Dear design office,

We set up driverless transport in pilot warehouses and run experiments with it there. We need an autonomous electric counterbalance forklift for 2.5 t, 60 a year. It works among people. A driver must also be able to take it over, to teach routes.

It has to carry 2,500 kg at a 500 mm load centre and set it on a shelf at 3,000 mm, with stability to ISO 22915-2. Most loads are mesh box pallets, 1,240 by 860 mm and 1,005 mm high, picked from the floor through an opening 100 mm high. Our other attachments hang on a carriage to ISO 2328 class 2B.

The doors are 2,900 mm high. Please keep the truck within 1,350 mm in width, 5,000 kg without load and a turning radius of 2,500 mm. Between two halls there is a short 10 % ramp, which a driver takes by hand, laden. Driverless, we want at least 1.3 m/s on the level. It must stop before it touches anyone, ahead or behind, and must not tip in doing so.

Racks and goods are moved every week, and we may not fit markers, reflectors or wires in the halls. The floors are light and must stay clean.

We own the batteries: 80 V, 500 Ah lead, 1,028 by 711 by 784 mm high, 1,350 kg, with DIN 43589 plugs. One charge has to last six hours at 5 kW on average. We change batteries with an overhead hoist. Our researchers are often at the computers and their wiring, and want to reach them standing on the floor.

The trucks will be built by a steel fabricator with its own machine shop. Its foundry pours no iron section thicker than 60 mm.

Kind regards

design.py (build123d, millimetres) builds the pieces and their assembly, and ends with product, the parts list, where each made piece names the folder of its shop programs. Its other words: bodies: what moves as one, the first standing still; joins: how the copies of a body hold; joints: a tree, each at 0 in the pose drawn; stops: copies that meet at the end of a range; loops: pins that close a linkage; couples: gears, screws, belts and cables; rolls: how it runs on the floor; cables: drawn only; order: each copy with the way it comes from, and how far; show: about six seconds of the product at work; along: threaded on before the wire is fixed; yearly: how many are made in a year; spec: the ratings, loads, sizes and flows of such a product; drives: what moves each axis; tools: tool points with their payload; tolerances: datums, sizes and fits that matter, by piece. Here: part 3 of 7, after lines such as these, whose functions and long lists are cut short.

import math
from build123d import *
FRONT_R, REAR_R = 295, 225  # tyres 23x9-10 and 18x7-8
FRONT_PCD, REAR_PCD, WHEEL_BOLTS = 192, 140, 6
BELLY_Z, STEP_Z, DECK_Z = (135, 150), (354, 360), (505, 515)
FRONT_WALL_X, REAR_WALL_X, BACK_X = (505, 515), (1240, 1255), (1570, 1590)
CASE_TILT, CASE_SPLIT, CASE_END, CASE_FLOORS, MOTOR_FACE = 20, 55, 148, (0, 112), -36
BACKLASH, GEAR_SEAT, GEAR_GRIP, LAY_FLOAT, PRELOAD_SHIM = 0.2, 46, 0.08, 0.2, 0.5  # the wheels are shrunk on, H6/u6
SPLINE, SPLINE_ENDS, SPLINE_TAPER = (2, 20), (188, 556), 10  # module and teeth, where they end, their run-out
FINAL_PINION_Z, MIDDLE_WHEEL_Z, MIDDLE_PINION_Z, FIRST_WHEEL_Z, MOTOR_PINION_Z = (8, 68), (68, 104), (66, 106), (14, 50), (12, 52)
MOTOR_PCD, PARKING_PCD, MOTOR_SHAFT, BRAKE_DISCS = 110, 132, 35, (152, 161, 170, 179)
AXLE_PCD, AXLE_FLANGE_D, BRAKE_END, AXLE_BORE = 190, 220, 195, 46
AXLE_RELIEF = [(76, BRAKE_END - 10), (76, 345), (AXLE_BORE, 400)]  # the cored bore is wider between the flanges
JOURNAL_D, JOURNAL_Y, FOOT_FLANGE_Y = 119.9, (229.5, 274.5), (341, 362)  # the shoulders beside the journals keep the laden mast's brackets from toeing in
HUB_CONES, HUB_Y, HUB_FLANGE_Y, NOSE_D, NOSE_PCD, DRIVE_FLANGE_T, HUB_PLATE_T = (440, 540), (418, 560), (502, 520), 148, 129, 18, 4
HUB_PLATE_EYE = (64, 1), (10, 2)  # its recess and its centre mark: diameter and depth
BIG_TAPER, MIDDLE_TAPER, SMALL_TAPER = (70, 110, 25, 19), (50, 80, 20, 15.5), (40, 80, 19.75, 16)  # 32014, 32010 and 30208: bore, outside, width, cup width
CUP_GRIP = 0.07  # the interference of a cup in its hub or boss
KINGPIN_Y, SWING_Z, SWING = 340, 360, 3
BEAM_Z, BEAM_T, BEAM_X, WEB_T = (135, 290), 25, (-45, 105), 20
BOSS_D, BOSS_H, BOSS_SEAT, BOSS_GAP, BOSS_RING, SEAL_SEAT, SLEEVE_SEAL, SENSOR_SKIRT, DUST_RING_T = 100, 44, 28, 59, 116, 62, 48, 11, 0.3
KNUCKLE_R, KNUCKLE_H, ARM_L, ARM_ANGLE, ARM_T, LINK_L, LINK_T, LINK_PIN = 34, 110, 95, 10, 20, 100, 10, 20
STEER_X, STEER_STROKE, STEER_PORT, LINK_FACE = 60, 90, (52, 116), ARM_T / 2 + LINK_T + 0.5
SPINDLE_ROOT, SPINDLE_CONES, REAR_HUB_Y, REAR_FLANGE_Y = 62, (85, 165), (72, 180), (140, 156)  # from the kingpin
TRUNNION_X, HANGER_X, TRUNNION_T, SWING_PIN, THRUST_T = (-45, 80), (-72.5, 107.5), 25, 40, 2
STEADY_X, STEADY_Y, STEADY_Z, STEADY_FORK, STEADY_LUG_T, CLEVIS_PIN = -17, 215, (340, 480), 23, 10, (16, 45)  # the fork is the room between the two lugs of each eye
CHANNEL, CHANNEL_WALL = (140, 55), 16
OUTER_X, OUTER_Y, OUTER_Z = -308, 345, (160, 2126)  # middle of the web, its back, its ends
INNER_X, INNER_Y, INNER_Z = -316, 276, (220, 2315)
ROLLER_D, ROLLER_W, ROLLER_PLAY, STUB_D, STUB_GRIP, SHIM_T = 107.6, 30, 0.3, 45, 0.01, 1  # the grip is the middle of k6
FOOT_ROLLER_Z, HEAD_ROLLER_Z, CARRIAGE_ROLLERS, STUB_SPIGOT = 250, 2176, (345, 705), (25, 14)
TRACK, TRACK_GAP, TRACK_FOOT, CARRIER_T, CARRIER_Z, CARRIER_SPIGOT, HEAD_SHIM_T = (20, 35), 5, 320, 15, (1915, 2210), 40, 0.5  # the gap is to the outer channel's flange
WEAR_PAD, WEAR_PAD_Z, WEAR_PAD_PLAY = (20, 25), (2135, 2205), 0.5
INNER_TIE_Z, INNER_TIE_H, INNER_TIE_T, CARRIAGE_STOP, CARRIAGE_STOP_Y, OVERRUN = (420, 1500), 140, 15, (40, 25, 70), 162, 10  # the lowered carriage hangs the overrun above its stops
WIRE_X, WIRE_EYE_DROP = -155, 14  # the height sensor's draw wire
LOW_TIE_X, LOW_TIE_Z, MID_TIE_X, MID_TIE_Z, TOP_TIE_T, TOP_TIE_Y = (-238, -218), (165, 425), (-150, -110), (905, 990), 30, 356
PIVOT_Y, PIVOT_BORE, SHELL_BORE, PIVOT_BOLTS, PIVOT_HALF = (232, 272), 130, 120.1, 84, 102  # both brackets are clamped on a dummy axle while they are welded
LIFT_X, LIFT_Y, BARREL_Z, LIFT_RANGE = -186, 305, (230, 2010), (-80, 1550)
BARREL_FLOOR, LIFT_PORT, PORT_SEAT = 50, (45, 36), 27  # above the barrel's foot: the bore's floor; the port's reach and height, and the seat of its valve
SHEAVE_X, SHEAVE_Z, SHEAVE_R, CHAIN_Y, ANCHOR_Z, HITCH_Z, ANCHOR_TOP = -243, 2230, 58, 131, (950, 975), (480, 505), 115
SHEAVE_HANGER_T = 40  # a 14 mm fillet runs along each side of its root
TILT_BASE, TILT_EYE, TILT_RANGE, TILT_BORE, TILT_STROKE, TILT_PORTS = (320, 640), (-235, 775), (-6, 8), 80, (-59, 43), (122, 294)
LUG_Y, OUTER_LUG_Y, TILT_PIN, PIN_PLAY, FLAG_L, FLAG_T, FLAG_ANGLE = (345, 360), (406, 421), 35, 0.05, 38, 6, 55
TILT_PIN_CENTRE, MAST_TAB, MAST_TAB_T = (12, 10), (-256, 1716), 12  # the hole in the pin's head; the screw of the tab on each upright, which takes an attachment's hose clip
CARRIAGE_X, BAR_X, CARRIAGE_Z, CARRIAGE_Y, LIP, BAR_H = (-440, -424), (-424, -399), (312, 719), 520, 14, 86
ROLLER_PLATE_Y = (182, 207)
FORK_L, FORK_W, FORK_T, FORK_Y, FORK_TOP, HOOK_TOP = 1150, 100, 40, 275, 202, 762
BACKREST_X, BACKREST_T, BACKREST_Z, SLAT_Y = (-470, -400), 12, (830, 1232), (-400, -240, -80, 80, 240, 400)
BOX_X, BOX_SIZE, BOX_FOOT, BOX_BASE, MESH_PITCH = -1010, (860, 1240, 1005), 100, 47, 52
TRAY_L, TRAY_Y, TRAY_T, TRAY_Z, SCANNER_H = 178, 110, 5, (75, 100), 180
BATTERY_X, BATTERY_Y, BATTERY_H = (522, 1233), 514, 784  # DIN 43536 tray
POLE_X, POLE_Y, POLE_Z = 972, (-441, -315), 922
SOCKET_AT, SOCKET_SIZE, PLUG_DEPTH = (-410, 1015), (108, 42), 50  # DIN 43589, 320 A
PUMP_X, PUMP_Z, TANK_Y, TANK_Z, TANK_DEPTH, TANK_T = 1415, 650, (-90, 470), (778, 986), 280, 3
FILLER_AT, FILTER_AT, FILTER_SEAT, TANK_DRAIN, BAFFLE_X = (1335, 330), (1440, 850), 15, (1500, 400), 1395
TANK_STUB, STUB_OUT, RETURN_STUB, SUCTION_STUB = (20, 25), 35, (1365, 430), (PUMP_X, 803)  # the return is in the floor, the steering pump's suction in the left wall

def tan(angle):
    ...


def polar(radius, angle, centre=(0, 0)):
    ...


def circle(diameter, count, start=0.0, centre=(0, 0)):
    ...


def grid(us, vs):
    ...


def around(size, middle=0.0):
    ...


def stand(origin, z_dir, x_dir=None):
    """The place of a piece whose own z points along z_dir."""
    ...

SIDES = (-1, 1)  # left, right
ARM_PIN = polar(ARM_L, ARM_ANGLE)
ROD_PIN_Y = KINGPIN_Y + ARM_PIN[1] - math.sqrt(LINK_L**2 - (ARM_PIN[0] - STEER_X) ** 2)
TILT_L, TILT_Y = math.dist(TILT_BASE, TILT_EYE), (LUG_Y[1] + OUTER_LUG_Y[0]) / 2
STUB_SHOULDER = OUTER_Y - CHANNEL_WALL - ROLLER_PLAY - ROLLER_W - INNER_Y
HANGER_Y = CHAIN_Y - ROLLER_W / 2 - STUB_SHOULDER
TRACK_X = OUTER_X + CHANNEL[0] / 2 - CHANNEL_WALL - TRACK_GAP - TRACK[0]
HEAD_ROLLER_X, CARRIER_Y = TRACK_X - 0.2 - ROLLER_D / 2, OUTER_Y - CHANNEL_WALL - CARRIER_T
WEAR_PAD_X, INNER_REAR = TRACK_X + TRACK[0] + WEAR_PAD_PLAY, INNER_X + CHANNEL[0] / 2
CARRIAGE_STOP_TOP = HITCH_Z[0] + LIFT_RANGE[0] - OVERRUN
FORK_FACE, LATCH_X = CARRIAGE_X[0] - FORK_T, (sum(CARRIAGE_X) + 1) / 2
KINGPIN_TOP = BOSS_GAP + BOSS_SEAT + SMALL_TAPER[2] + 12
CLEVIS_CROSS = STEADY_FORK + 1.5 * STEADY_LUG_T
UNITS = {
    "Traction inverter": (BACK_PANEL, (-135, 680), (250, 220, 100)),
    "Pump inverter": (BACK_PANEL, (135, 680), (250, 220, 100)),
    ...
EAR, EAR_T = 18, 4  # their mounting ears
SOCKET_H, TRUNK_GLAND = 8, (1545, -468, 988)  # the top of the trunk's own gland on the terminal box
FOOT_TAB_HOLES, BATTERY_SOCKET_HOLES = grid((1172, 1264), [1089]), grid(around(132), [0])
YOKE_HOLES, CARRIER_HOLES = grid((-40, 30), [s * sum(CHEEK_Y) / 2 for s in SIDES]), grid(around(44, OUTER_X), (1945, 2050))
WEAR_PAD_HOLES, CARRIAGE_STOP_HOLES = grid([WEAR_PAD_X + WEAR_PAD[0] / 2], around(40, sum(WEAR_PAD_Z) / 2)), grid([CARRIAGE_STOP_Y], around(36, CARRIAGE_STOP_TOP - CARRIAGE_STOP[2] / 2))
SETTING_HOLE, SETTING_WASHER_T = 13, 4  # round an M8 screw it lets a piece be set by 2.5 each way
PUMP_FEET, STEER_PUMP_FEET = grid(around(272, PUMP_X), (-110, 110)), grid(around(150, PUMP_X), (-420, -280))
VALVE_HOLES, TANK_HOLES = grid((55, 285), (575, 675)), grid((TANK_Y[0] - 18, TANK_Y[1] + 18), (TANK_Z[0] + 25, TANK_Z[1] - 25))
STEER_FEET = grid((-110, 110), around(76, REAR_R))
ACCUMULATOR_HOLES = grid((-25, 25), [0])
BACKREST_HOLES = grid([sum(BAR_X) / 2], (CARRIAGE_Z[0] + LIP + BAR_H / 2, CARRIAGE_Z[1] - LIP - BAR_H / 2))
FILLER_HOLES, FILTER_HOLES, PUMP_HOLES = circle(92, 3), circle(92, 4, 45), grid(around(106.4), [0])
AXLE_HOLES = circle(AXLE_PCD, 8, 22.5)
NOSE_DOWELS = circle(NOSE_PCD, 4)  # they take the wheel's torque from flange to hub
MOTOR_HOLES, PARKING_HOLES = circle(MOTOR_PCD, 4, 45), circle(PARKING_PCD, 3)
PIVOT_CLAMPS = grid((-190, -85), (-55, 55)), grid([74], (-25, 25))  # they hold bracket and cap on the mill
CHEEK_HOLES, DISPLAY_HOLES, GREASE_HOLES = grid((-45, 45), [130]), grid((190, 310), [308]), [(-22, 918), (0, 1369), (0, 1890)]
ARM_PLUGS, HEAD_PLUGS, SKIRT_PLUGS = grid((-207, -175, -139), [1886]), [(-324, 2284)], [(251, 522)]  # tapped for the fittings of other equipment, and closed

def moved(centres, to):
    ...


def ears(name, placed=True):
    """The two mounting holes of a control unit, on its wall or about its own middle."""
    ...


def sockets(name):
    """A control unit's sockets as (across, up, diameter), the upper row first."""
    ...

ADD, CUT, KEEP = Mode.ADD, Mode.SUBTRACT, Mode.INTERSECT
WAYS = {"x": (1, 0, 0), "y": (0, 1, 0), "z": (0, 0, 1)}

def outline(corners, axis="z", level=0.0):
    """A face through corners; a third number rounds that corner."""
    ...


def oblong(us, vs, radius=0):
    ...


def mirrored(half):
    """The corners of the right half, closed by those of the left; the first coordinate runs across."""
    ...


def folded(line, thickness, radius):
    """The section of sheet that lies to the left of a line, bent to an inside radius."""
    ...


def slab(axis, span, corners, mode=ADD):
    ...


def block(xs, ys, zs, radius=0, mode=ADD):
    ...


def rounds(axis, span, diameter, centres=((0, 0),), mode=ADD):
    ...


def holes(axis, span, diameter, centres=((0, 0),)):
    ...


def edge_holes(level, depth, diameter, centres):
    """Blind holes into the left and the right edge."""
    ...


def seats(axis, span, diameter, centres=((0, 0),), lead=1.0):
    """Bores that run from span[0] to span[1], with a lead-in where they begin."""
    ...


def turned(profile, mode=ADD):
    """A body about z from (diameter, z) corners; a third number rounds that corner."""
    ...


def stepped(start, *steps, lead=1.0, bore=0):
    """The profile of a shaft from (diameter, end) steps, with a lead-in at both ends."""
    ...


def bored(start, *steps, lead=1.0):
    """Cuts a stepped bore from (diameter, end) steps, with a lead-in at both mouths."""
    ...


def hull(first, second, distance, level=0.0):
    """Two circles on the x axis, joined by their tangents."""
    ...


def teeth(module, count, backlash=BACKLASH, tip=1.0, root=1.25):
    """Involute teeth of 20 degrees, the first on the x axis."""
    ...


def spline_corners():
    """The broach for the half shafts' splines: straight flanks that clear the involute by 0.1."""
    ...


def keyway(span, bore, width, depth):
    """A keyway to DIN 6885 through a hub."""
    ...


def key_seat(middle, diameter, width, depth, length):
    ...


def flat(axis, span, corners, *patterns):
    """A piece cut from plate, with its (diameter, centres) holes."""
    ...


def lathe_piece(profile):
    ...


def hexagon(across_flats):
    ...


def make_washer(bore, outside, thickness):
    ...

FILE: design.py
def make_motor_stator():
    with BuildPart() as stator:
        turned([(0, -312), (120, -312), (120, -300), (260, -300, 10), (260, MOTOR_FACE - 4), (200, MOTOR_FACE), (70, MOTOR_FACE), (70, MOTOR_FACE + 6), (0, MOTOR_FACE + 6)])
        with PolarLocations(130, 18, 10), Locations((0, 0, -168)):
            Box(12, 14, 200, mode=CUT)  # cooling flutes
        with Locations(Rot(0, 0, 90 + CASE_TILT) * Pos(132, 0, -150)):
            Box(36, 70, 150)  # terminals
        holes("z", (-290, MOTOR_FACE + 6), 45.06)
        holes("z", (-268, -68), 161)
        holes("z", (MOTOR_FACE - 22, MOTOR_FACE), 12, MOTOR_HOLES)
    return stator.part


def make_motor_rotor():
    with BuildPart() as rotor:
        turned(stepped(-289.9, (45, -267.9), (160, -68.1), (45, MOTOR_PINION_Z[0]), (MOTOR_SHAFT, MOTOR_PINION_Z[1]), (MOTOR_SHAFT - 2, MOTOR_PINION_Z[1] + 1.6), (MOTOR_SHAFT, MOTOR_PINION_Z[1] + 5), (30, CASE_END + 44)))
        key_seat(sum(MOTOR_PINION_Z) / 2, MOTOR_SHAFT, 10, 5, 32)
        key_seat(CASE_END + 22, 30, 8, 4, 32)
    return rotor.part


def make_parking_brake():
    with BuildPart() as brake:
        turned(stepped(CASE_END, (210, CASE_END + 76), lead=2, bore=56))
        holes("z", (CASE_END + 9.8, CASE_END + 20.2), 118)
        holes("z", (CASE_END, CASE_END + 76), 9, PARKING_HOLES)
    return brake.part


def make_parking_disc():
    with BuildPart() as disc:
        turned(stepped(CASE_END + 6, (50, CASE_END + 10), (116, CASE_END + 20), (50, CASE_END + 38), bore=30))
        keyway((CASE_END, CASE_END + 40), 30, 8, 3.3)
    return disc.part


def make_wet_brake():
    with BuildPart() as brake:
        turned(stepped(CASE_END - 10 + PRELOAD_SHIM, (BIG_TAPER[1] - 0.04, CASE_END), (AXLE_FLANGE_D, BRAKE_END), bore=64))
        holes("z", (CASE_END - 10, CASE_END - 4), 97)
        holes("z", (BRAKE_END - 5, BRAKE_END), 110)
        for z in BRAKE_DISCS:
            holes("z", (z - 0.2, z + 4.2), 160)
        holes("z", (CASE_END, BRAKE_END), 13.5, AXLE_HOLES)
    return brake.part


def make_brake_discs():
    with BuildPart() as discs:
        rounds("z", (150, 186), 60)
        for z in BRAKE_DISCS:
            rounds("z", (z, z + 4), 156)
        slab("z", (150, 186), spline_corners(), CUT)
    return discs.part


def make_axle_tube():
    with BuildPart() as tube:
        turned(stepped(BRAKE_END - 4, (109.96, BRAKE_END), (AXLE_FLANGE_D, BRAKE_END + 20), (140, JOURNAL_Y[0]), (JOURNAL_D, JOURNAL_Y[1]), (110, FOOT_FLANGE_Y[0]), (AXLE_FLANGE_D, FOOT_FLANGE_Y[1]),
                       (90, HUB_CONES[0]), (BIG_TAPER[0], HUB_Y[1] - 5), bore=AXLE_BORE))
        turned([(0, AXLE_RELIEF[0][1]), *AXLE_RELIEF, (0, AXLE_RELIEF[-1][1])], CUT)
        holes("z", (BRAKE_END, BRAKE_END + 20), 13.5, AXLE_HOLES)
        holes("z", FOOT_FLANGE_Y, 17.5, AXLE_HOLES)
    return tube.part


def make_drive_hub():
    outside, wide = BIG_TAPER[1] - CUP_GRIP, BIG_TAPER[2]
    with BuildPart() as hub:
        turned(stepped(HUB_Y[0], (140, HUB_FLANGE_Y[0]), (228, HUB_FLANGE_Y[1]), (NOSE_D, HUB_Y[1])))
        bored(HUB_Y[0], (outside, HUB_CONES[0] + wide), (100, HUB_CONES[1] - wide), (outside, HUB_Y[1]))
        holes("z", HUB_FLANGE_Y, 16, circle(FRONT_PCD, WHEEL_BOLTS))
        holes("z", (HUB_Y[1] - 25, HUB_Y[1]), 10, circle(NOSE_PCD, 8, 22.5))
        seats("z", (HUB_Y[1], HUB_Y[1] - 20), 10, NOSE_DOWELS, 0.5)
    return hub.part


def make_half_shaft():
    (inner, outer), start, end = SPLINE_ENDS, 16.2, HUB_Y[1] + DRIVE_FLANGE_T - 0.5
    tip, shank = SPLINE[0] * (SPLINE[1] + 2), SPLINE[0] * (SPLINE[1] - 2.5) - 0.4
    with BuildPart() as shaft:
        turned([(0, start), (tip, start), (tip, inner), (shank, inner + SPLINE_TAPER), (shank, outer - SPLINE_TAPER), (tip, outer), (tip, end), (0, end)])
        extrude(Pos(0, 0, start - 1) * teeth(*SPLINE, 0.05, tip=1.2), end - start + 2, dir=WAYS["z"], mode=KEEP)
    return shaft.part


def make_drive_flange():
    span = (HUB_Y[1], HUB_Y[1] + DRIVE_FLANGE_T)
    with BuildPart() as flange:
        turned(stepped(span[0], (NOSE_D, span[1])))
        slab("z", span, spline_corners(), CUT)
        holes("z", span, 11, circle(NOSE_PCD, 8, 22.5))
        seats("z", span[::-1], 10, NOSE_DOWELS, 0.5)
    return flange.part


def make_hub_plate():
    span = (HUB_Y[1] + DRIVE_FLANGE_T, HUB_Y[1] + DRIVE_FLANGE_T + HUB_PLATE_T)
    with BuildPart() as plate:
        rounds("z", span, NOSE_D)
        holes("z", span, 11, circle(NOSE_PCD, 8, 22.5))
        for diameter, depth in HUB_PLATE_EYE:
            holes("z", (span[1] - depth, span[1]), diameter)
    return plate.part


def rim(seat, flange, span, disc, bore, bolt, pcd):
    low, high = span
    with BuildPart() as wheel:
        turned([(seat - 16, low), (seat + 10, low - 4), (flange - 16, low - 10), (flange, low - 10, 4), (flange, low), (seat, low), (seat, high), (flange, high), (flange, high + 10, 4), (flange - 16, high + 10),
                (seat + 22, high + 3), (seat + 22, high + 8), (seat - 16, high + 8, 4), (seat - 16, disc[1]), (bore, disc[1]), (bore, disc[0]), (seat - 16, disc[0])])
        holes("z", disc, bolt, circle(pcd, WHEEL_BOLTS))
    return wheel.part


def tyre(outside, seat, flange, span, bulge, lug):
    low, high = span
    with BuildPart() as rubber:
        turned([(seat, low), (flange + 2, low), (flange + 6, low - 11), ((flange + outside) / 2, low - bulge, outside / 4), (outside, low - 5, lug - 3), (outside, high + 5, lug - 3), ((flange + outside) / 2, high + bulge, outside / 4),
                (flange + 6, high + 11), (flange + 2, high), (seat, high)])
        for z in (low - bulge + 3, high + bulge - 3):  # the rib round each wall
            turned(oblong(around(12, (flange + outside) / 2), around(6, z), 1.5))
        for z, start in ((low, 0), (high, 7.5)):
            with PolarLocations(outside / 2, 24, start), Locations((0, 0, z)):
                Box(2 * lug, lug, 0.7 * (high - low), mode=CUT)
    return rubber.part


def make_drive_rim():
    return rim(254, 350, (385, 575), (HUB_FLANGE_Y[1], HUB_FLANGE_Y[1] + 12), NOSE_D + 0.4, 17.5, FRONT_PCD)


def make_drive_tyre():
    return tyre(2 * FRONT_R, 254, 350, (385, 575), 18, 20)


def make_steer_rim():
    return rim(203, 294, (70, 200), (REAR_FLANGE_Y[1], REAR_FLANGE_Y[1] + 10), 102.4, 13.5, REAR_PCD)


def make_steer_tyre():
    return tyre(2 * REAR_R, 203, 294, (70, 200), 15, 16)


# The steer axle but for its wheels and hub caps
def make_beam_plate():
    (front, rear), kingpins = BEAM_X, grid([0], (-KINGPIN_Y, KINGPIN_Y))
    with BuildPart() as plate:
        slab("z", (0, BEAM_T), [(x, y, *r) for y, x, *r in mirrored([(KINGPIN_Y, front), (KINGPIN_Y, -front), (235, -front, 60), (140, rear, 40)])])
        rounds("z", (0, BEAM_T), BOSS_RING, kingpins)  # it encloses each boss, which is welded all round
        holes("z", (0, BEAM_T), BOSS_D + 0.2, kingpins)
    return plate.part


def make_beam_web():
    end, (low, high) = KINGPIN_Y - 54, around(76, REAR_R)  # the notch clears the steering arm at full lock
    return flat("x", around(WEB_T), mirrored([(end, BEAM_Z[0] + BEAM_T), (end, low), (end - 18, low + 14, 8), (end - 18, high - 14, 8), (end, high), (end, BEAM_Z[1])]), (13.5, STEER_FEET))


def make_trunnion_plate():
    foot = BEAM_Z[1] + BEAM_T
    with BuildPart() as plate:
        slab("x", (0, TRUNNION_T), mirrored([(100, foot), (100, foot + 12), (30, SWING_Z + 48, 30)]))
        seats("x", (0, TRUNNION_T), SWING_PIN + 4, [(0, SWING_Z)])
    return plate.part


def make_flanged_bush(bore, outside, length, flange, thick):
    return lathe_piece([(bore, -thick), (flange, -thick), (flange, 0), (outside, 0), (outside, length - thick - 0.6), (outside - 0.8, length - thick), (bore, length - thick)])


def make_swing_pin():
    return lathe_piece(stepped(HANGER_X[0] - HANGER_X[1] - TRUNNION_T, (SWING_PIN - 2 * PIN_PLAY, 0), (25, FLAG_T - 0.5)))


def make_pin_flag():
    with BuildPart() as flag:
        extrude(hull(23, 12, FLAG_L), FLAG_T, dir=WAYS["z"])
        holes("z", (0, FLAG_T), 25.2)
        holes("z", (0, FLAG_T), 9, [(FLAG_L, 0)])
    return flag.part


def make_kingpin_boss():
    with BuildPart() as boss:
        turned(stepped(0, (BOSS_D, BOSS_H)))
        bored(0, (SEAL_SEAT, BOSS_SEAT), (SMALL_TAPER[1] - CUP_GRIP, BOSS_H))
    return boss.part


def knuckle_casting(stock=0):
    """Boss, steering arm and the neck of the spindle, with stock on the faces that are milled. The kingpin lies along y and the spindle along z."""
    (x, z), end, pad = ARM_PIN, KNUCKLE_H / 2 + stock, ARM_T / 2 + stock
    cone = lambda d, high, over: Solid.make_cone(d / 2 + (high - over) * tan(2), d / 2 - over * tan(2), high)
    with BuildPart() as casting:
        for s in SIDES:
            add(stand((0, 0, 0), (0, s, 0)) * cone(2 * KNUCKLE_R, end, stock))
            extrude(outline([(10, -24), (x + 25, z - 27, 22), (x + 25, z + 25, 22), (10, KNUCKLE_R - 2)], "y"), ARM_T / 2 - 2, dir=(0, s, 0), taper=2)
            add(stand((x, 0, z), (0, s, 0)) * cone(40, pad, stock))
        rounds("z", (0, SPINDLE_ROOT), 65)
    return casting.part


def spindle_profile():
    (inner, outer), (big, _, wide, _), small = SPINDLE_CONES, MIDDLE_TAPER, SMALL_TAPER[0]
    return [(0, SPINDLE_ROOT), (60, SPINDLE_ROOT), (60, inner), (big, inner, 1), (big, inner + wide + 3), (small, outer - 30), (small, outer + 11), (small - 2, outer + 12), (0, outer + 12)]


def make_knuckle():
    with BuildPart() as knuckle:
        add(knuckle_casting())
        turned(spindle_profile())
        seats("y", around(KNUCKLE_H), SMALL_TAPER[0])
        seats("y", around(KNUCKLE_H)[::-1], SMALL_TAPER[0])
        holes("y", around(ARM_T), LINK_PIN + 3, [ARM_PIN])
        holes("x", around(3 * KNUCKLE_R), 13, grid((-38, 38), [0]))
    return knuckle.part


def make_kingpin_sleeve():
    """It carries the wheel's load from the knuckle to a bearing, and its seal runs on it; its length is chosen to set the preload."""
    return lathe_piece(stepped(KNUCKLE_H / 2 - BOSS_GAP, (SLEEVE_SEAL, BOSS_SEAT + 2), bore=SMALL_TAPER[0] + 0.1))


def make_kingpin_magnet():
    with BuildPart() as magnet:
        turned(stepped(-12, (8, 0), lead=0.6))
        slab("z", (0, 7), hexagon(13))
    return magnet.part


def make_kingpin():
    seat = BOSS_GAP + BOSS_SEAT + SMALL_TAPER[2]
    with BuildPart() as pin:
        turned(stepped(-seat - 8, (54, -seat - DUST_RING_T), (SMALL_TAPER[0] - 0.02, KINGPIN_TOP), lead=1.5))
        holes("z", (KINGPIN_TOP - 18, KINGPIN_TOP), 8)
        holes("x", around(50), 13, [(0, 38)])
    return pin.part


def make_dust_ring():
    face = BOSS_SEAT + SMALL_TAPER[2]
    return lathe_piece([(40.2, face), (62, face), (76, BOSS_H + 0.1), (78, BOSS_H + 0.1), (63, face + DUST_RING_T), (40.2, face + DUST_RING_T)])


def make_kingpin_sensor():
    skirt = BOSS_H - SENSOR_SKIRT  # it is turned to zero, and held by two set screws
    with BuildPart() as sensor:
        turned([(74, BOSS_H), (BOSS_D + 0.2, BOSS_H), (BOSS_D + 0.2, skirt), (BOSS_D + 12, skirt), (BOSS_D + 12, BOSS_H + 22, 4), (44, BOSS_H + 24), (44, BOSS_H + 46, 4), (0, BOSS_H + 46),
                (0, BOSS_H + 25), (24, BOSS_H + 25), (24, BOSS_H + 18), (74, BOSS_H + 18)])
        holes("x", around(BOSS_D + 14), 5, [(0, BOSS_H - SENSOR_SKIRT / 2)])
    return sensor.part


def make_steer_hub():
    outside, wide = SMALL_TAPER[1] - CUP_GRIP, SMALL_TAPER[2]
    with BuildPart() as hub:
        turned(stepped(REAR_HUB_Y[0], (102, REAR_FLANGE_Y[0]), (172, REAR_FLANGE_Y[1]), (102, REAR_HUB_Y[1])))
        bored(REAR_HUB_Y[0], (outside, SPINDLE_CONES[0] + MIDDLE_TAPER[2]), (70, SPINDLE_CONES[1] - wide), (outside, REAR_HUB_Y[1]))
        holes("z", REAR_FLANGE_Y, 12, circle(REAR_PCD, WHEEL_BOLTS))
    return hub.part


def make_hub_cap():
    seat = SMALL_TAPER[1]
    return lathe_piece([(72, -10), (seat - 1.5, -10), (seat, -8), (seat, 0), (100, 0), (100, 14), (74, 25), (0, 25), (0, 8), (72, 8)])


def make_steering_link():
    with BuildPart() as link:
        block((-18, LINK_L + 18), around(36), around(LINK_T), 18)
        seats("z", around(LINK_T)[::-1], LINK_PIN, [(0, 0), (LINK_L, 0)])
    return link.part


def make_link_pin():
    with BuildPart() as pin:
        turned(stepped(-LINK_FACE - 10, (LINK_PIN + 0.03, LINK_FACE), (25, LINK_FACE + 4)))
        holes("y", around(30), 5, [(0, -LINK_FACE - 2.6)])
    return pin.part


def make_steer_barrel():
    with BuildPart() as barrel:
        turned(stepped(-135, (85, 135), lead=2, bore=40.1))
        for y in (-110, 110):
            block((WEB_T / 2 - STEER_X, -20), around(100), around(30, y))
        reach, port = STEER_PORT  # the ports lie beyond both ends of the piston's travel
        rounds("x", (30, reach), 22, grid([0], (-port, port)))
        holes("z", around(2 * STEER_STROKE + 30), 70)
        holes("z", around(2 * port + 10), 52)
        holes("x", (20, reach), 8, grid([0], (-port, port)))
        holes("x", (WEB_T / 2 - STEER_X, WEB_T / 2 - STEER_X + 24), 12, [(z - REAR_R, y) for y, z in STEER_FEET])
    return barrel.part


def make_steer_rod():
    with BuildPart() as rod:
        turned(stepped(-ROD_PIN_Y - 19, (40, -15), (69.9, 15), (40, ROD_PIN_Y + 19), lead=4))
        for s in SIDES:
            for span in ((-25, -ARM_T / 2), (ARM_T / 2, 25)):
                block(around(50), span, around(56, s * ROD_PIN_Y), mode=CUT)
        holes("y", around(50), LINK_PIN + 0.1, grid([0], (-ROD_PIN_Y, ROD_PIN_Y)))
    return rod.part


def make_stabiliser_lug():
    with BuildPart() as lug:
        slab("x", around(STEADY_LUG_T), [(-20, -25), (20, -25), (20, 16, 12), (-20, 16, 12)])
        holes("x", around(STEADY_LUG_T), CLEVIS_PIN[0])
        holes("y", around(40), 4)  # the four are alike; in the front one of each pair a spring pin holds the clevis pin
    return lug.part


def make_clevis_pin():
    d, length = CLEVIS_PIN  # ISO 2341 form B, at the middle of h11
    with BuildPart() as pin:
        turned(stepped(-length, (d - 0.06, 0), (25, 4.5), lead=1.2))
        holes("y", around(2 * d), 4, [(0, -CLEVIS_CROSS)])
    return pin.part


def make_stabiliser_barrel():
    length = STEADY_Z[1] - STEADY_Z[0]
    with BuildPart() as barrel:
        turned(stepped(42, (46, length - 22), bore=0))
        slab("x", around(20), [(-14, length - 24), (14, length - 24), (14, length + 14, 13), (-14, length + 14, 13)])
        rounds("x", (15, 62), 30, [(0, 85)])  # its lock valve
        holes("z", (56, 100), 32)
        holes("z", (42, 56), 16.1)
        holes("x", around(20), 16.1, [(0, length)])
    return barrel.part


def make_stabiliser_rod():
    with BuildPart() as rod:
        turned(stepped(12, (16, 71), (31.9, 85)))
        rounds("x", around(20), 30)
        holes("x", around(20), 16.1)
    return rod.part


def make_shoulder_screw():
    with BuildPart() as screw:
        turned(stepped(-18, (12, 0), (16, 25), (24, 36), lead=0.6))
        slab("z", (30, 36), hexagon(8), CUT)
    return screw.part


# The mast
def channel(span):
    (wide, deep), wall = CHANNEL, CHANNEL_WALL
    return flat("z", span, mirrored([(wide / 2, 0), (wide / 2, deep), (wide / 2 - wall, deep), (wide / 2 - wall, wall)]))


def make_outer_channel():
    with BuildPart() as upright:
        add(channel(OUTER_Z))
        holes("y", (0, CHANNEL_WALL), 8, {(s * x, z) for s in SIDES for x, z in GREASE_HOLES})  # left and right are alike; the lug covers the spare hole
        holes("y", (0, CHANNEL_WALL), 11, moved(CARRIER_HOLES, (-OUTER_X, 0)))
    return upright.part


def make_inner_channel():
    foot = FOOT_ROLLER_Z - INNER_Z[0]
    with BuildPart() as upright:  # left and right are alike, turned end for end
        add(channel(INNER_Z))
        holes("y", (0, CHANNEL_WALL), STUB_SPIGOT[0], grid([OUTER_X - INNER_X], (INNER_Z[0] + foot, INNER_Z[1] - foot)))
    return upright.part


def make_track_bar():
    """The head roller runs on its front face and the wear pad on its back; a 6 mm fillet runs along each of the two."""
    return flat("z", (TRACK_FOOT, INNER_Z[1]), oblong((TRACK_X, TRACK_X + TRACK[0]), (INNER_Y, INNER_Y + TRACK[1])))


def make_roller_carrier():
    """It lies between the outer channel's flanges, which take the head roller's load."""
    (front, rear), (low, high), neck = around(CHANNEL[0] - 2 * CHANNEL_WALL - 0.5, OUTER_X), CARRIER_Z, OUTER_Z[1] + 4
    nose, tail = HEAD_ROLLER_X - 38, WEAR_PAD_X + WEAR_PAD[0] + 8
    corners = [(front, low), (rear, low), (rear, neck, 3), (tail, neck, 4), (tail, high, 8), (nose, high, 25), (nose, neck + 14, 10), (front, neck, 10)]
    return flat("y", (CARRIER_Y, CARRIER_Y + CARRIER_T), corners, (CARRIER_SPIGOT, [(HEAD_ROLLER_X, HEAD_ROLLER_Z)]), (10, CARRIER_HOLES), (SETTING_HOLE, WEAR_PAD_HOLES))


def make_wear_pad():
    """It is set behind the track bar with a feeler gauge, and takes the inner mast when that leans back."""
    with BuildPart() as pad:
        block((WEAR_PAD_X, WEAR_PAD_X + WEAR_PAD[0]), (CARRIER_Y - WEAR_PAD[1], CARRIER_Y), WEAR_PAD_Z)
        holes("y", (CARRIER_Y - WEAR_PAD[1], CARRIER_Y), 8, WEAR_PAD_HOLES)
    return pad.part


def make_head_stub():
    seat = STUB_SHOULDER - HEAD_SHIM_T
    return lathe_piece(stepped(seat - CARRIER_T + 2, (CARRIER_SPIGOT - 0.03, seat), (STUB_D + STUB_GRIP, STUB_SHOULDER + ROLLER_W - 2)))


def make_low_tie():
    (low, high), notch = LOW_TIE_Z, TRAY_Y + 15  # the notch tilts clear of the front scanner
    return flat("x", LOW_TIE_X, mirrored([(notch, 300, 25), (notch, low), (OUTER_Y - 10, low), (OUTER_Y - 10, high)]))

def pivot_blank(side, stock=0):
    """The mast's bracket (-1) or its cap (1) without bolt holes, with stock on the split face and in the bore."""
    back = [(115, LOW_TIE_X[1])] if side < 0 else [(PIVOT_HALF, 45), (68, 45), (68, 62), (35, 92, 30)]
    with BuildPart() as blank:
        slab("y", PIVOT_Y, [(x, FRONT_R + z, *r) for z, x, *r in mirrored([(PIVOT_HALF, -side * stock), *back])])
        holes("y", PIVOT_Y, PIVOT_BORE - 2 * stock, [(0, FRONT_R)])
    return blank.part


def make_pivot_bracket():
    with BuildPart() as bracket:
        add(pivot_blank(-1))
        holes("y", PIVOT_Y, 6.6, moved(PIVOT_CLAMPS[0], (0, FRONT_R)))
        holes("x", (-32, 0), 16, grid([sum(PIVOT_Y) / 2], around(2 * PIVOT_BOLTS, FRONT_R)))
    return bracket.part


def make_pivot_cap():
    with BuildPart() as cap:
        add(pivot_blank(1))
        holes("y", PIVOT_Y, 6.6, moved(PIVOT_CLAMPS[1], (0, FRONT_R)))
        holes("x", (0, 45), 17.5, grid([sum(PIVOT_Y) / 2], around(2 * PIVOT_BOLTS, FRONT_R)))
    return cap.part


def make_pivot_shell():
    low, high = PIVOT_Y
    with BuildPart() as shell:
        turned(stepped(low - 2, (138, low), (PIVOT_BORE, high), (138, high + 2), lead=0.5, bore=SHELL_BORE))
        block((0, 80), around(160), (low - 3, high + 3), mode=KEEP)
    return shell.part


def make_cylinder_foot():
    return flat("z", (BARREL_Z[0] - 25, BARREL_Z[0]), oblong((LOW_TIE_X[1], LIFT_X + 36), (PIVOT_Y[1], 2 * LIFT_Y - PIVOT_Y[1])), (13.5, [(LIFT_X, LIFT_Y)]))


def make_cylinder_guide():
    return flat("z", (1905, 1915), oblong((LOW_TIE_X[0], LIFT_X + 44), around(2 * (OUTER_Y - LIFT_Y), LIFT_Y)), (62.5, [(LIFT_X, LIFT_Y)]))


def make_mast_lug():
    return flat("y", LUG_Y, [(-305, 715, 40), (-305, 950), (-230, 950), (-210, 996), (-104, 996), (-104, 895), (-175, 840, 40), (-175, 715, 55)], (TILT_PIN, [TILT_EYE]))


def make_eye_plate():
    x, z = TILT_EYE
    return flat("y", OUTER_LUG_Y, [(x - 58, z - 58, 58), (x + 58, z - 58, 57), (x + 58, z + 35, 40), (x + 25, z + 82), (x - 58, z + 82, 10)], (TILT_PIN, [TILT_EYE]), (8, [polar(FLAG_L, FLAG_ANGLE, TILT_EYE)]))


def make_eye_bridge():
    x, z = TILT_EYE
    return flat("z", (z + 46, z + 76), oblong((x - 55, x + 25), (LUG_Y[1], OUTER_LUG_Y[0])))


def make_tilt_pin():
    (bore, depth), top = TILT_PIN_CENTRE, FLAG_T - 0.5
    return lathe_piece([*stepped(LUG_Y[0] + 2 - OUTER_LUG_Y[1], (TILT_PIN - 2 * PIN_PLAY, 0), (25, top))[:-1], (bore, top), (bore, top - depth), (0, top - depth)])


def make_middle_tie():
    with BuildPart() as tie:
        block(MID_TIE_X, around(2 * OUTER_Y), MID_TIE_Z)
        holes("z", (MID_TIE_Z[1] - 18, MID_TIE_Z[1]), 6, ears("Tilt sensor") + ears("Height encoder"))
    return tie.part


def make_anchor_lug():
    x = SHEAVE_X + SHEAVE_R
    return flat("z", ANCHOR_Z, [(x - 30, CHAIN_Y - 30, 25), (MID_TIE_X[0], CHAIN_Y - 40), (MID_TIE_X[0], CHAIN_Y + 40), (x - 30, CHAIN_Y + 30, 25)], (17.5, [(x, CHAIN_Y)]))


def make_upper_tie_arm():
    return flat("y", LUG_Y, [(-268, 1845), (-268, 1998), (-126, 2005, 12), (-122, 2146, 10), (-18, 2146, 10), (-18, 1845, 100)], (8, ARM_PLUGS))


def make_upper_tie():
    return flat("y", around(2 * OUTER_Y), oblong((-110, -30), (2098, 2138)))


def make_mast_doubler():
    return flat("y", (OUTER_Y, OUTER_Y + 8), oblong((-372, -272), (1917, 2160), 4), (11, CARRIER_HOLES))


def make_mast_tab():
    x, z = MAST_TAB
    corners = [(x - 40, z + 44, 4), (x - 40, z + 12, 4), (x - 12, z + 12, 4), (x - 12, z - 20, 4), (x - 4, z - 20), (x - 4, z - 62, 3), (x + 12, z - 62, 3), (x + 12, z + 44, 4)]
    return flat("y", (OUTER_Y, OUTER_Y + MAST_TAB_T), corners, (8, [MAST_TAB]))


def make_top_tie():
    with BuildPart() as tie:
        slab("z", (INNER_Z[1], INNER_Z[1] + TOP_TIE_T), [(x, y, *r) for y, x, *r in mirrored([(190, -300, 30), (215, -386), (TOP_TIE_Y, -386), (TOP_TIE_Y, -140)])])
        holes("z", (INNER_Z[1], INNER_Z[1] + TOP_TIE_T), 13.5, grid([LIFT_X], (-LIFT_Y, LIFT_Y)))
        holes("z", (INNER_Z[1], INNER_Z[1] + 16), 6, [(WIRE_X, 0)])
    return tie.part


def make_wire_eye():
    with BuildPart() as eye:
        turned(stepped(-10, (6, 0), (14, 6), lead=0.6))
        rounds("y", around(5), 20, [(0, WIRE_EYE_DROP)])
        holes("y", around(5), 10, [(0, WIRE_EYE_DROP)])
    return eye.part


def make_head_cheek():
    top = INNER_Z[1] + TOP_TIE_T
    return flat("y", (TOP_TIE_Y, TOP_TIE_Y + 10), [(-384, 2156), (-384, top - 4, 50), (-140, top - 4, 8), (-140, 2232, 30), (-185, 2180, 40), (-275, 2156)], (8, HEAD_PLUGS))


def make_inner_tie():
    """The ears of the lower one carry the carriage's stops."""
    half, foot, top = INNER_Y - CHANNEL[1], CARRIAGE_STOP_TOP - CARRIAGE_STOP[2] - 5, INNER_TIE_Z[0] + INNER_TIE_H
    with BuildPart() as tie:
        slab("x", (INNER_REAR - INNER_TIE_T, INNER_REAR), mirrored([(TRAY_Y + 5, INNER_TIE_Z[0], 20), (TRAY_Y + 28, foot, 10), (half, foot), (half, top)]))
        seats("x", (INNER_REAR, INNER_REAR - INNER_TIE_T), 13.5, mirrored(CARRIAGE_STOP_HOLES), lead=6.8)
    return tie.part


def make_carriage_stop():
    """The hitch plate lands on it if a chain is slack or worn, with the lower rollers still well inside the channels."""
    (deep, wide, high), face = CARRIAGE_STOP, INNER_REAR - INNER_TIE_T
    with BuildPart() as stop:
        block((face - deep, face), around(wide, CARRIAGE_STOP_Y), (CARRIAGE_STOP_TOP - high, CARRIAGE_STOP_TOP))
        holes("x", (face - deep, face), 12, CARRIAGE_STOP_HOLES)
    return stop.part


def make_sheave_hanger():
    return flat("y", (HANGER_Y - SHEAVE_HANGER_T, HANGER_Y), [(SHEAVE_X - 42, SHEAVE_Z - 42, 30), (SHEAVE_X + 42, SHEAVE_Z - 42, 30), (SHEAVE_X + 48, INNER_Z[1]), (SHEAVE_X - 48, INNER_Z[1])],
                (STUB_SPIGOT[0], [(SHEAVE_X, SHEAVE_Z)]))


def make_roller_stub():
    end = STUB_SHOULDER + ROLLER_W - 2
    with BuildPart() as stub:
        turned(stepped(-STUB_SPIGOT[1], (STUB_SPIGOT[0] - 0.03, 0), (60, STUB_SHOULDER - SHIM_T), (STUB_D + STUB_GRIP, end)))
        holes("z", (end - 26, end), 10)  # it holds a sheave's washer, or draws a roller on
    return stub.part


def make_sheave_washer():
    return make_washer(11, 58, 5)


def make_mast_roller():
    low, high = STUB_SHOULDER, STUB_SHOULDER + ROLLER_W  # its rings are drawn as one
    return lathe_piece([(STUB_D, low, 1), (ROLLER_D, low, 1.5), (ROLLER_D, high, 1.5), (84, high), (84, high - 2), (STUB_D, high - 2)])


def make_head_roller():
    """Its side thrust roller stands proud and runs on the inner channel's web, so that the outer ring clears the track bar's weld."""
    low, high = STUB_SHOULDER, STUB_SHOULDER + ROLLER_W  # its rings and its thrust roller are drawn as one
    nose = low + CARRIER_Y - HEAD_SHIM_T - INNER_Y - 0.5
    return lathe_piece([(STUB_D, low, 1), (ROLLER_D, low, 1.5), (ROLLER_D, high, 1.5), (70, high), (70, nose, 2), (0, nose), (0, high - 1), (STUB_D, high - 1)])


def make_sheave_bearing():
    low, high = STUB_SHOULDER, STUB_SHOULDER + ROLLER_W
    return lathe_piece([(STUB_D, low, 1), (66, low), (66, low + 9), (78, low + 12), (78, high - 12), (66, high - 9), (66, high), (STUB_D, high)])


def make_chain_sheave():
    low, high, tread = STUB_SHOULDER, STUB_SHOULDER + ROLLER_W, 2 * SHEAVE_R - 19
    return lathe_piece([(66.1, low - 3), (122, low - 3), (122, low), (tread, low + 1), (tread, high - 1), (122, high), (122, high + 3), (66.1, high + 3), (66.1, high - 8.95), (78.1, high - 11.95), (78.1, low + 11.95), (66.1, low + 8.95)])


def make_chain_anchor():
    neck = ANCHOR_TOP - 45  # its thread takes up 30, so the two anchors of a chain take up 2 % of wear
    with BuildPart() as anchor:
        turned(stepped(-30, (16, neck)))
        slab("y", around(38), [(-14, neck), (14, neck), (14, ANCHOR_TOP, 12), (-14, ANCHOR_TOP, 12)])
        block(around(30), around(25), (ANCHOR_TOP - 28, ANCHOR_TOP), mode=CUT)
        rounds("y", around(38), 8, [(0, ANCHOR_TOP - 14)])
    return anchor.part


def make_lift_barrel():
    length, port = BARREL_Z[1] - BARREL_Z[0], LIFT_PORT[1]
    with BuildPart() as barrel:
        turned(stepped(0, (62, length), lead=2))
        holes("x", (PORT_SEAT, 31), 29, [(0, port)])  # the port feeds the room under the piston
        holes("z", (BARREL_FLOOR, BARREL_FLOOR + 50 + LIFT_RANGE[1] - LIFT_RANGE[0]), 50)
        holes("z", (length - 60, length), 40.1)
        holes("z", (port - 9, BARREL_FLOOR), 28)
        holes("x", (0, PORT_SEAT), 18, [(0, port)])
        holes("z", (0, 22), 12)
    return barrel.part


def make_burst_valve():
    with BuildPart() as valve:
        turned(stepped(-12, (18, 0), (22, LIFT_PORT[0] - PORT_SEAT), bore=11))
        slab("z", (0, 12), hexagon(24))
        holes("z", (0, 12), 11)
    return valve.part


def make_lift_rod():
    piston, top = BARREL_FLOOR - LIFT_RANGE[0], INNER_Z[1] - BARREL_Z[0]
    with BuildPart() as rod:
        turned(stepped(piston, (49.9, piston + 50), (40, top)))
        holes("z", (top - 26, top), 12)
    return rod.part


def make_tilt_barrel():
    with BuildPart() as barrel:
        turned(stepped(64, (TILT_BORE + 12, 325), lead=3))
        slab("x", around(44), [(-41, -40, 35), (41, -40, 35), (32, 66), (-32, 66)])
        holes("z", (197 + TILT_STROKE[0], 237 + TILT_STROKE[1]), TILT_BORE)
        holes("z", (237, 325), 32.1)
        rounds("x", (TILT_BORE / 2 + 2, TILT_BORE / 2 + 12), 22, grid([0], TILT_PORTS))
        holes("z", (TILT_PORTS[0] - 6, TILT_PORTS[1] + 6), 46)
        holes("x", (0, TILT_BORE / 2 + 12), 8, grid([0], TILT_PORTS))
        holes("x", around(44), TILT_PIN)
    return barrel.part


def make_tilt_rod():
    with BuildPart() as rod:
        turned(stepped(197, (TILT_BORE - 0.1, 237), (32, TILT_L - 115), (42, TILT_L - 30)))
        rounds("x", around(44), 88, [(0, TILT_L)])
        holes("x", around(44), TILT_PIN, [(0, TILT_L)])
    return rod.part


# The carriage
def make_carriage_plate():
    low, high = CARRIAGE_Z
    with BuildPart() as plate:
        slab("x", CARRIAGE_X, oblong(around(2 * CARRIAGE_Y), CARRIAGE_Z))
        for span in ((-440, -330), (-170, 170), (330, 440)):
            slab("x", CARRIAGE_X, oblong(span, (low + LIP + BAR_H + 12, high - LIP - BAR_H - 12), 25), CUT)
        for k in range(-4, 5):  # notches for the forks' latch pins
            if k:
                block(CARRIAGE_X, around(18, math.copysign(FORK_Y + 80 * (abs(k) - 2), k)), (high - 13, high), mode=CUT)
    return plate.part


def make_carriage_bar():
    with BuildPart() as bar:
        block(BAR_X, around(2 * CARRIAGE_Y), around(BAR_H))
        edge_holes(CARRIAGE_Y, 32, 12, [(sum(BAR_X) / 2, 0)])
    return bar.part


def make_roller_plate():
    low, high = CARRIAGE_ROLLERS[0] - 40, CARRIAGE_ROLLERS[1] + 40
    corners = [(BAR_X[1], CARRIAGE_Z[0] + LIP), (-360, low), (-272, low, 20), (-272, high, 20), (-370, high), (BAR_X[1], CARRIAGE_Z[1] - LIP)]
    return flat("y", ROLLER_PLATE_Y, corners, (STUB_SPIGOT[0], grid([INNER_X], CARRIAGE_ROLLERS)))


def make_hitch_plate():
    return flat("z", HITCH_Z, oblong((-390, -274), around(2 * ROLLER_PLATE_Y[0])), (17.5, grid([SHEAVE_X - SHEAVE_R], (-CHAIN_Y, CHAIN_Y))))


def make_fork():
    (back, lip), (low, high), tip, under = CARRIAGE_X, CARRIAGE_Z, FORK_FACE - FORK_L, FORK_TOP - FORK_T
    with BuildPart() as fork:  # a forged and tempered fork arm to ISO 2328 class 2B, with its welded hooks
        slab("y", around(FORK_W), [(tip, FORK_TOP, 4), (FORK_FACE, FORK_TOP, 22), (FORK_FACE, HOOK_TOP, 10), (lip + 23, HOOK_TOP, 10), (lip + 23, high - LIP + 2), (lip + 1, high - LIP + 2), (lip + 1, high), (back, high),
                                   (back, low - 2), (lip + 1, low - 2), (lip + 1, low + LIP - 2), (lip + 23, low + LIP - 2), (lip + 23, low - 32, 8), (back, low - 42, 8), (back, under, 50), (tip + 620, under), (tip, FORK_TOP - 14, 4)])
        holes("z", (high, HOOK_TOP), 16, [(LATCH_X, 0)])
    return fork.part


def make_fork_latch():
    return lathe_piece(stepped(CARRIAGE_Z[1] - 11 - HOOK_TOP, (12, -22), (16, 0), (24, 8), (10, 16), (30, 34)))


def make_backrest_post():
    return flat("y", (CARRIAGE_Y, CARRIAGE_Y + BACKREST_T), oblong((BACKREST_X[0] - 8, BACKREST_X[1] + 6), (CARRIAGE_Z[0] + 6, BACKREST_Z[1]), 6), (13.5, BACKREST_HOLES))


def make_backrest_rail():
    return flat("y", around(2 * CARRIAGE_Y), oblong((BACKREST_X[0], BACKREST_X[0] + 50), (0, 10)))


def make_backrest_slat():
    return flat("z", (BACKREST_Z[0] + 10, BACKREST_Z[1] - 18), oblong((BACKREST_X[0] + 5, BACKREST_X[0] + 45), around(8)))


def make_box_frame():
    (wide, long, high), post = BOX_SIZE, 50
    with BuildPart() as frame:
        block(around(wide - 20), around(long - 20), (0, BOX_BASE))
        block(around(wide - 80), around(long - 80), (8, BOX_BASE), mode=CUT)
        for k in (-1, 0, 1):
            block(around(50, 208 * k), around(long - 40), (8, BOX_BASE))
        block(around(wide), around(long), (high - BOX_FOOT - 42, high - BOX_FOOT), 6)
        block(around(wide - 90), around(long - 90), (high - BOX_FOOT - 42, high - BOX_FOOT), mode=CUT)
        for sx, sy in grid(SIDES, SIDES):
            x, y = sx * (wide / 2 - 10), sy * (long / 2 - 10)
            slab("z", (BOX_BASE, high - BOX_FOOT - 42), [(x, y), (x - sx * post, y), (x - sx * post, y - sy * 5), (x - sx * 5, y - sy * 5), (x - sx * 5, y - sy * post), (x, y - sy * post)])
            slab("y", sorted((y, y - sy * 110)), [(x, 0), (x - sx * 10, -BOX_FOOT, 6), (x - sx * 112, -BOX_FOOT, 6), (x - sx * 118, 0)])
        gate, (low, top) = (-wide / 2 - 15, 10 - wide / 2), (BOX_BASE - 10, high - BOX_FOOT - 90)  # the frames of the front wall's two flaps
        block(gate, around(long - 60), (low, top))
        for span in ((low + 25, (low + top) / 2 - 25), ((low + top) / 2 + 25, top - 25)):
            block(gate, around(long - 110), span, mode=CUT)
    return frame.part


def make_box_mesh(length):
    high = BOX_SIZE[2] - BOX_FOOT - 42 - BOX_BASE
    columns, rows, clear = int(length / MESH_PITCH), int(high / MESH_PITCH), MESH_PITCH - 4
    cells = grid([MESH_PITCH * (k - (columns - 1) / 2) for k in range(columns)], [BOX_BASE + high / 2 + MESH_PITCH * (k - (rows - 1) / 2) for k in range(rows)])
    border = lambda us, vs: outline(oblong(us, vs), "y", -2).outer_wire()
    with BuildPart() as mesh:  # square wires
        extrude(Face(border(around(length), (BOX_BASE, BOX_BASE + high)), [border(around(clear, x), around(clear, z)) for x, z in cells]), 4, dir=WAYS["y"], clean=False)
    return mesh.part


def make_box_plank():
    return flat("z", (8, BOX_BASE), oblong(around(154), around(BOX_SIZE[1] - 84)))


# Supply and hydraulics
def make_battery():
    length = BATTERY_X[1] - BATTERY_X[0]
    with BuildPart() as battery:
        block(around(length), around(2 * BATTERY_Y), (0, BATTERY_H), 8)
        block(around(length - 12), around(2 * BATTERY_Y - 12), (BATTERY_H - 60, BATTERY_H), mode=CUT)
        with Locations((0, 0, BATTERY_H - 50)), GridLocations(139, 126, 5, 8):
            Box(134, 121, 20)  # forty cells
            with Locations((0, 0, 18)):
                Cylinder(14, 16)
        with Locations((45, 0, BATTERY_H - 34)), GridLocations(139, 252, 5, 4):
            Box(24, 150, 12)  # their connectors
        rounds("z", (BATTERY_H - 42, POLE_Z - BELLY_Z[1]), 26, grid([POLE_X - sum(BATTERY_X) / 2], POLE_Y))
        holes("y", around(2 * BATTERY_Y), 30, grid((-200, 200), [BATTERY_H - 24]))
    return battery.part


def make_battery_socket():
    (wide, high), wall = SOCKET_SIZE, REAR_WALL_X[1] - REAR_WALL_X[0]
    with BuildPart() as socket:
        block(around(wide), around(high), (-wall, 70), 4)
        block(around(wide + 42), around(high), (0, 5), 4)
        block(around(wide - 10), around(high - 10), (-wall, PLUG_DEPTH - wall), 3, CUT)
        holes("z", (0, 5), 6.6, BATTERY_SOCKET_HOLES)
    return socket.part


def make_battery_plug():
    """It is pulled by hand under the open hood: to cut the truck off, and to go into the charger."""
    (wide, high), face = SOCKET_SIZE, REAR_WALL_X[0] - REAR_WALL_X[1]
    with BuildPart() as plug:
        block(around(wide - 10.2), around(high - 10.2), (face, face + PLUG_DEPTH - 1), 3)
        block(around(wide - 2), around(high - 2), (face - 70, face), 4)
        slab("y", (10, 20), folded([(-50, face - 70), (-50, face - 125), (50, face - 125), (50, face - 70)], 12, 8))
    return plug.part


def make_unit(name):
    """A control unit on two mounting ears; the large ones have cooling ribs."""
    width, height, depth = UNITS[name][2]
    with BuildPart() as unit:
        block(around(min(width, 38)), around(height), (0, EAR_T), 4)
        block(around(width), around(height - 2 * EAR), (0, depth), 6)
        if depth > 60 and width > 100:
            with Locations((0, 0, depth)), GridLocations(22, 1, int(width / 22) - 2, 1):
                Box(10, height - 2 * EAR - 56, 24, mode=CUT)
        for x, y, diameter in sockets(name):
            rounds("z", (depth, depth + SOCKET_H), diameter, [(x, y)])
        holes("z", (0, EAR_T), 6.6, ears(name, False))
    return unit.part


def make_terminal_box():
    x, y, top = TRUNK_GLAND
    gland = unit_place("Terminal box").inverse() * Pos(x, y, top)
    with BuildPart() as box:
        add(make_unit("Terminal box"))
        rounds("y", (0, gland.position.Y), 38, [(gland.position.X, gland.position.Z)])
    return box.part


def make_pump_motor():
    with BuildPart() as motor:
        turned(stepped(-175, (120, -160), (240, 160), lead=4))
        block(around(300), (PUMP_Z - DECK_Z[1] - 14, PUMP_Z - DECK_Z[1]), (-155, 135))
        block(around(140), (80, PUMP_Z - DECK_Z[1] - 14), (-120, 100))
        with Locations((122, 0, -20)):
            Box(30, 70, 120)  # terminals
        holes("y", (100, 140), 11, [(x - PUMP_X, y) for x, y in PUMP_FEET])
        holes("z", (138, 160), 10, PUMP_HOLES)  # SAE A pad
        holes("z", (152, 160), 82.55)
        holes("z", (125, 160), 16)
    return motor.part


def make_gear_pump():
    with BuildPart() as pump:
        rounds("z", (128, 154), 15.9)  # SAE A shaft; its nine splines are drawn plain
        rounds("z", (154, 160), 82.5)
        block(around(132), around(90), (160, 174), 30)
        block(around(82), around(110), (174, 280), 24)
        holes("z", (160, 174), 11, PUMP_HOLES)
    return pump.part


def make_steering_pump():
    with BuildPart() as unit:
        block(around(180, PUMP_X), (-440, -260), (0, 8), 8)
        block(around(70, PUMP_X), (-420, -280), (8, 40))
        rounds("y", (-470, -270), 116, [(PUMP_X, 78)])
        block(around(76, PUMP_X), (-270, -205), (40, 116), 10)
        holes("z", (0, 8), 9, STEER_PUMP_FEET)
    return unit.part


def make_valve_block():
    with BuildPart() as valve:
        block((FRONT_WALL_X[0] - 12, FRONT_WALL_X[0]), (40, 300), (562, 688))
        for y in (95, 145, 195, 245):  # lift, tilt and steering sections, each with its coil, and the inlet with the load's pressure sensor
            block((FRONT_WALL_X[0] - 90, FRONT_WALL_X[0] - 12), around(48, y), (570, 680), 4)
            rounds("x", (FRONT_WALL_X[0] - 145, FRONT_WALL_X[0] - 90), 36 if y < 200 else 22, [(y, 660)])
        holes("x", (FRONT_WALL_X[0] - 12, FRONT_WALL_X[0]), 9, VALVE_HOLES)
    return valve.part


def make_accumulator():
    """It hangs under its charging valve, and holds the oil for three full strokes of the foot brake after the pump has stopped."""
    with BuildPart() as accumulator:
        block(around(76), around(70), (-50, 0), 6)
        turned([(0, -185), (110, -185, 45), (110, -60, 30), (36, -60), (36, -50), (0, -50)])
        holes("z", (-20, 0), 8, ACCUMULATOR_HOLES)
    return accumulator.part


def tank_plan():
    front = REAR_WALL_X[1] + 6
    return [(front, TANK_Y[0]), (front + TANK_DEPTH, TANK_Y[0]), (front + TANK_DEPTH, TANK_Y[1]), (front, TANK_Y[1])]


def make_tank_back():
    return flat("x", (REAR_WALL_X[1], REAR_WALL_X[1] + 6), oblong((TANK_Y[0] - 34, TANK_Y[1] + 34), (TANK_Z[0] - 8, TANK_Z[1] + 8), 8), (9, TANK_HOLES))


def make_tank_shell():
    with BuildPart() as shell:
        slab("z", TANK_Z, folded(tank_plan(), TANK_T, 6))
        holes("y", (TANK_Y[1] - TANK_T, TANK_Y[1]), 60, [FILTER_AT])
        holes("y", (TANK_Y[0], TANK_Y[0] + TANK_T), TANK_STUB[1] + 0.2, [SUCTION_STUB])
    return shell.part


def make_filter_seat():
    face = TANK_Y[1] + FILTER_SEAT
    with BuildPart() as seat:
        rounds("y", (TANK_Y[1], face), 110, [FILTER_AT])
        holes("y", (TANK_Y[1], face), 60, [FILTER_AT])
        holes("y", (face - 11, face), 6, moved(FILTER_HOLES, FILTER_AT))  # blind, as they lie under the oil
    return seat.part


def make_tank_stub():
    bore, outside = TANK_STUB  # the bead holds a 25 hose
    return lathe_piece(stepped(0, (outside + 2.5, 6), (outside, STUB_OUT + 8), bore=bore))


def make_drain_boss():
    return lathe_piece(stepped(0, (32, 12), (25, 12 + TANK_T), lead=0.5, bore=16))


def make_tank_baffle():
    """It roofs the return, and leads the oil to the far end of the tank before it comes to the filter."""
    front, floor = tank_plan()[0][0], TANK_Z[0] + TANK_T
    return flat("y", (120, TANK_Y[1] - TANK_T), folded([(BAFFLE_X, floor), (BAFFLE_X, 850), (front, 850)], TANK_T, 6))


def tank_plate(span, *patterns):
    a, b, c, d = tank_plan()
    return flat("z", span, [(a[0], a[1] + TANK_T), (b[0] - TANK_T, b[1] + TANK_T, 6), (c[0] - TANK_T, c[1] - TANK_T, 6), (d[0], d[1] - TANK_T)], *patterns)


def make_tank_floor():
    return tank_plate((TANK_Z[0], TANK_Z[0] + TANK_T), (TANK_STUB[1] + 0.2, [RETURN_STUB, TANK_DRAIN]))


def make_tank_lid():
    return tank_plate((TANK_Z[1] - 6, TANK_Z[1]), (60, [FILLER_AT]), (6, moved(FILLER_HOLES, FILLER_AT)))


def tank_fitting(inside, outside, screws):
    with BuildPart() as fitting:
        turned(stepped(-inside, (58, 0), (110, 6), (72, outside), lead=2))
        holes("z", (0, 6), 6.6, screws)
    return fitting.part


def make_oil_filler():
    return tank_fitting(90, 62, FILLER_HOLES)


def make_oil_filter():
    return tank_fitting(170, 50, FILTER_HOLES)
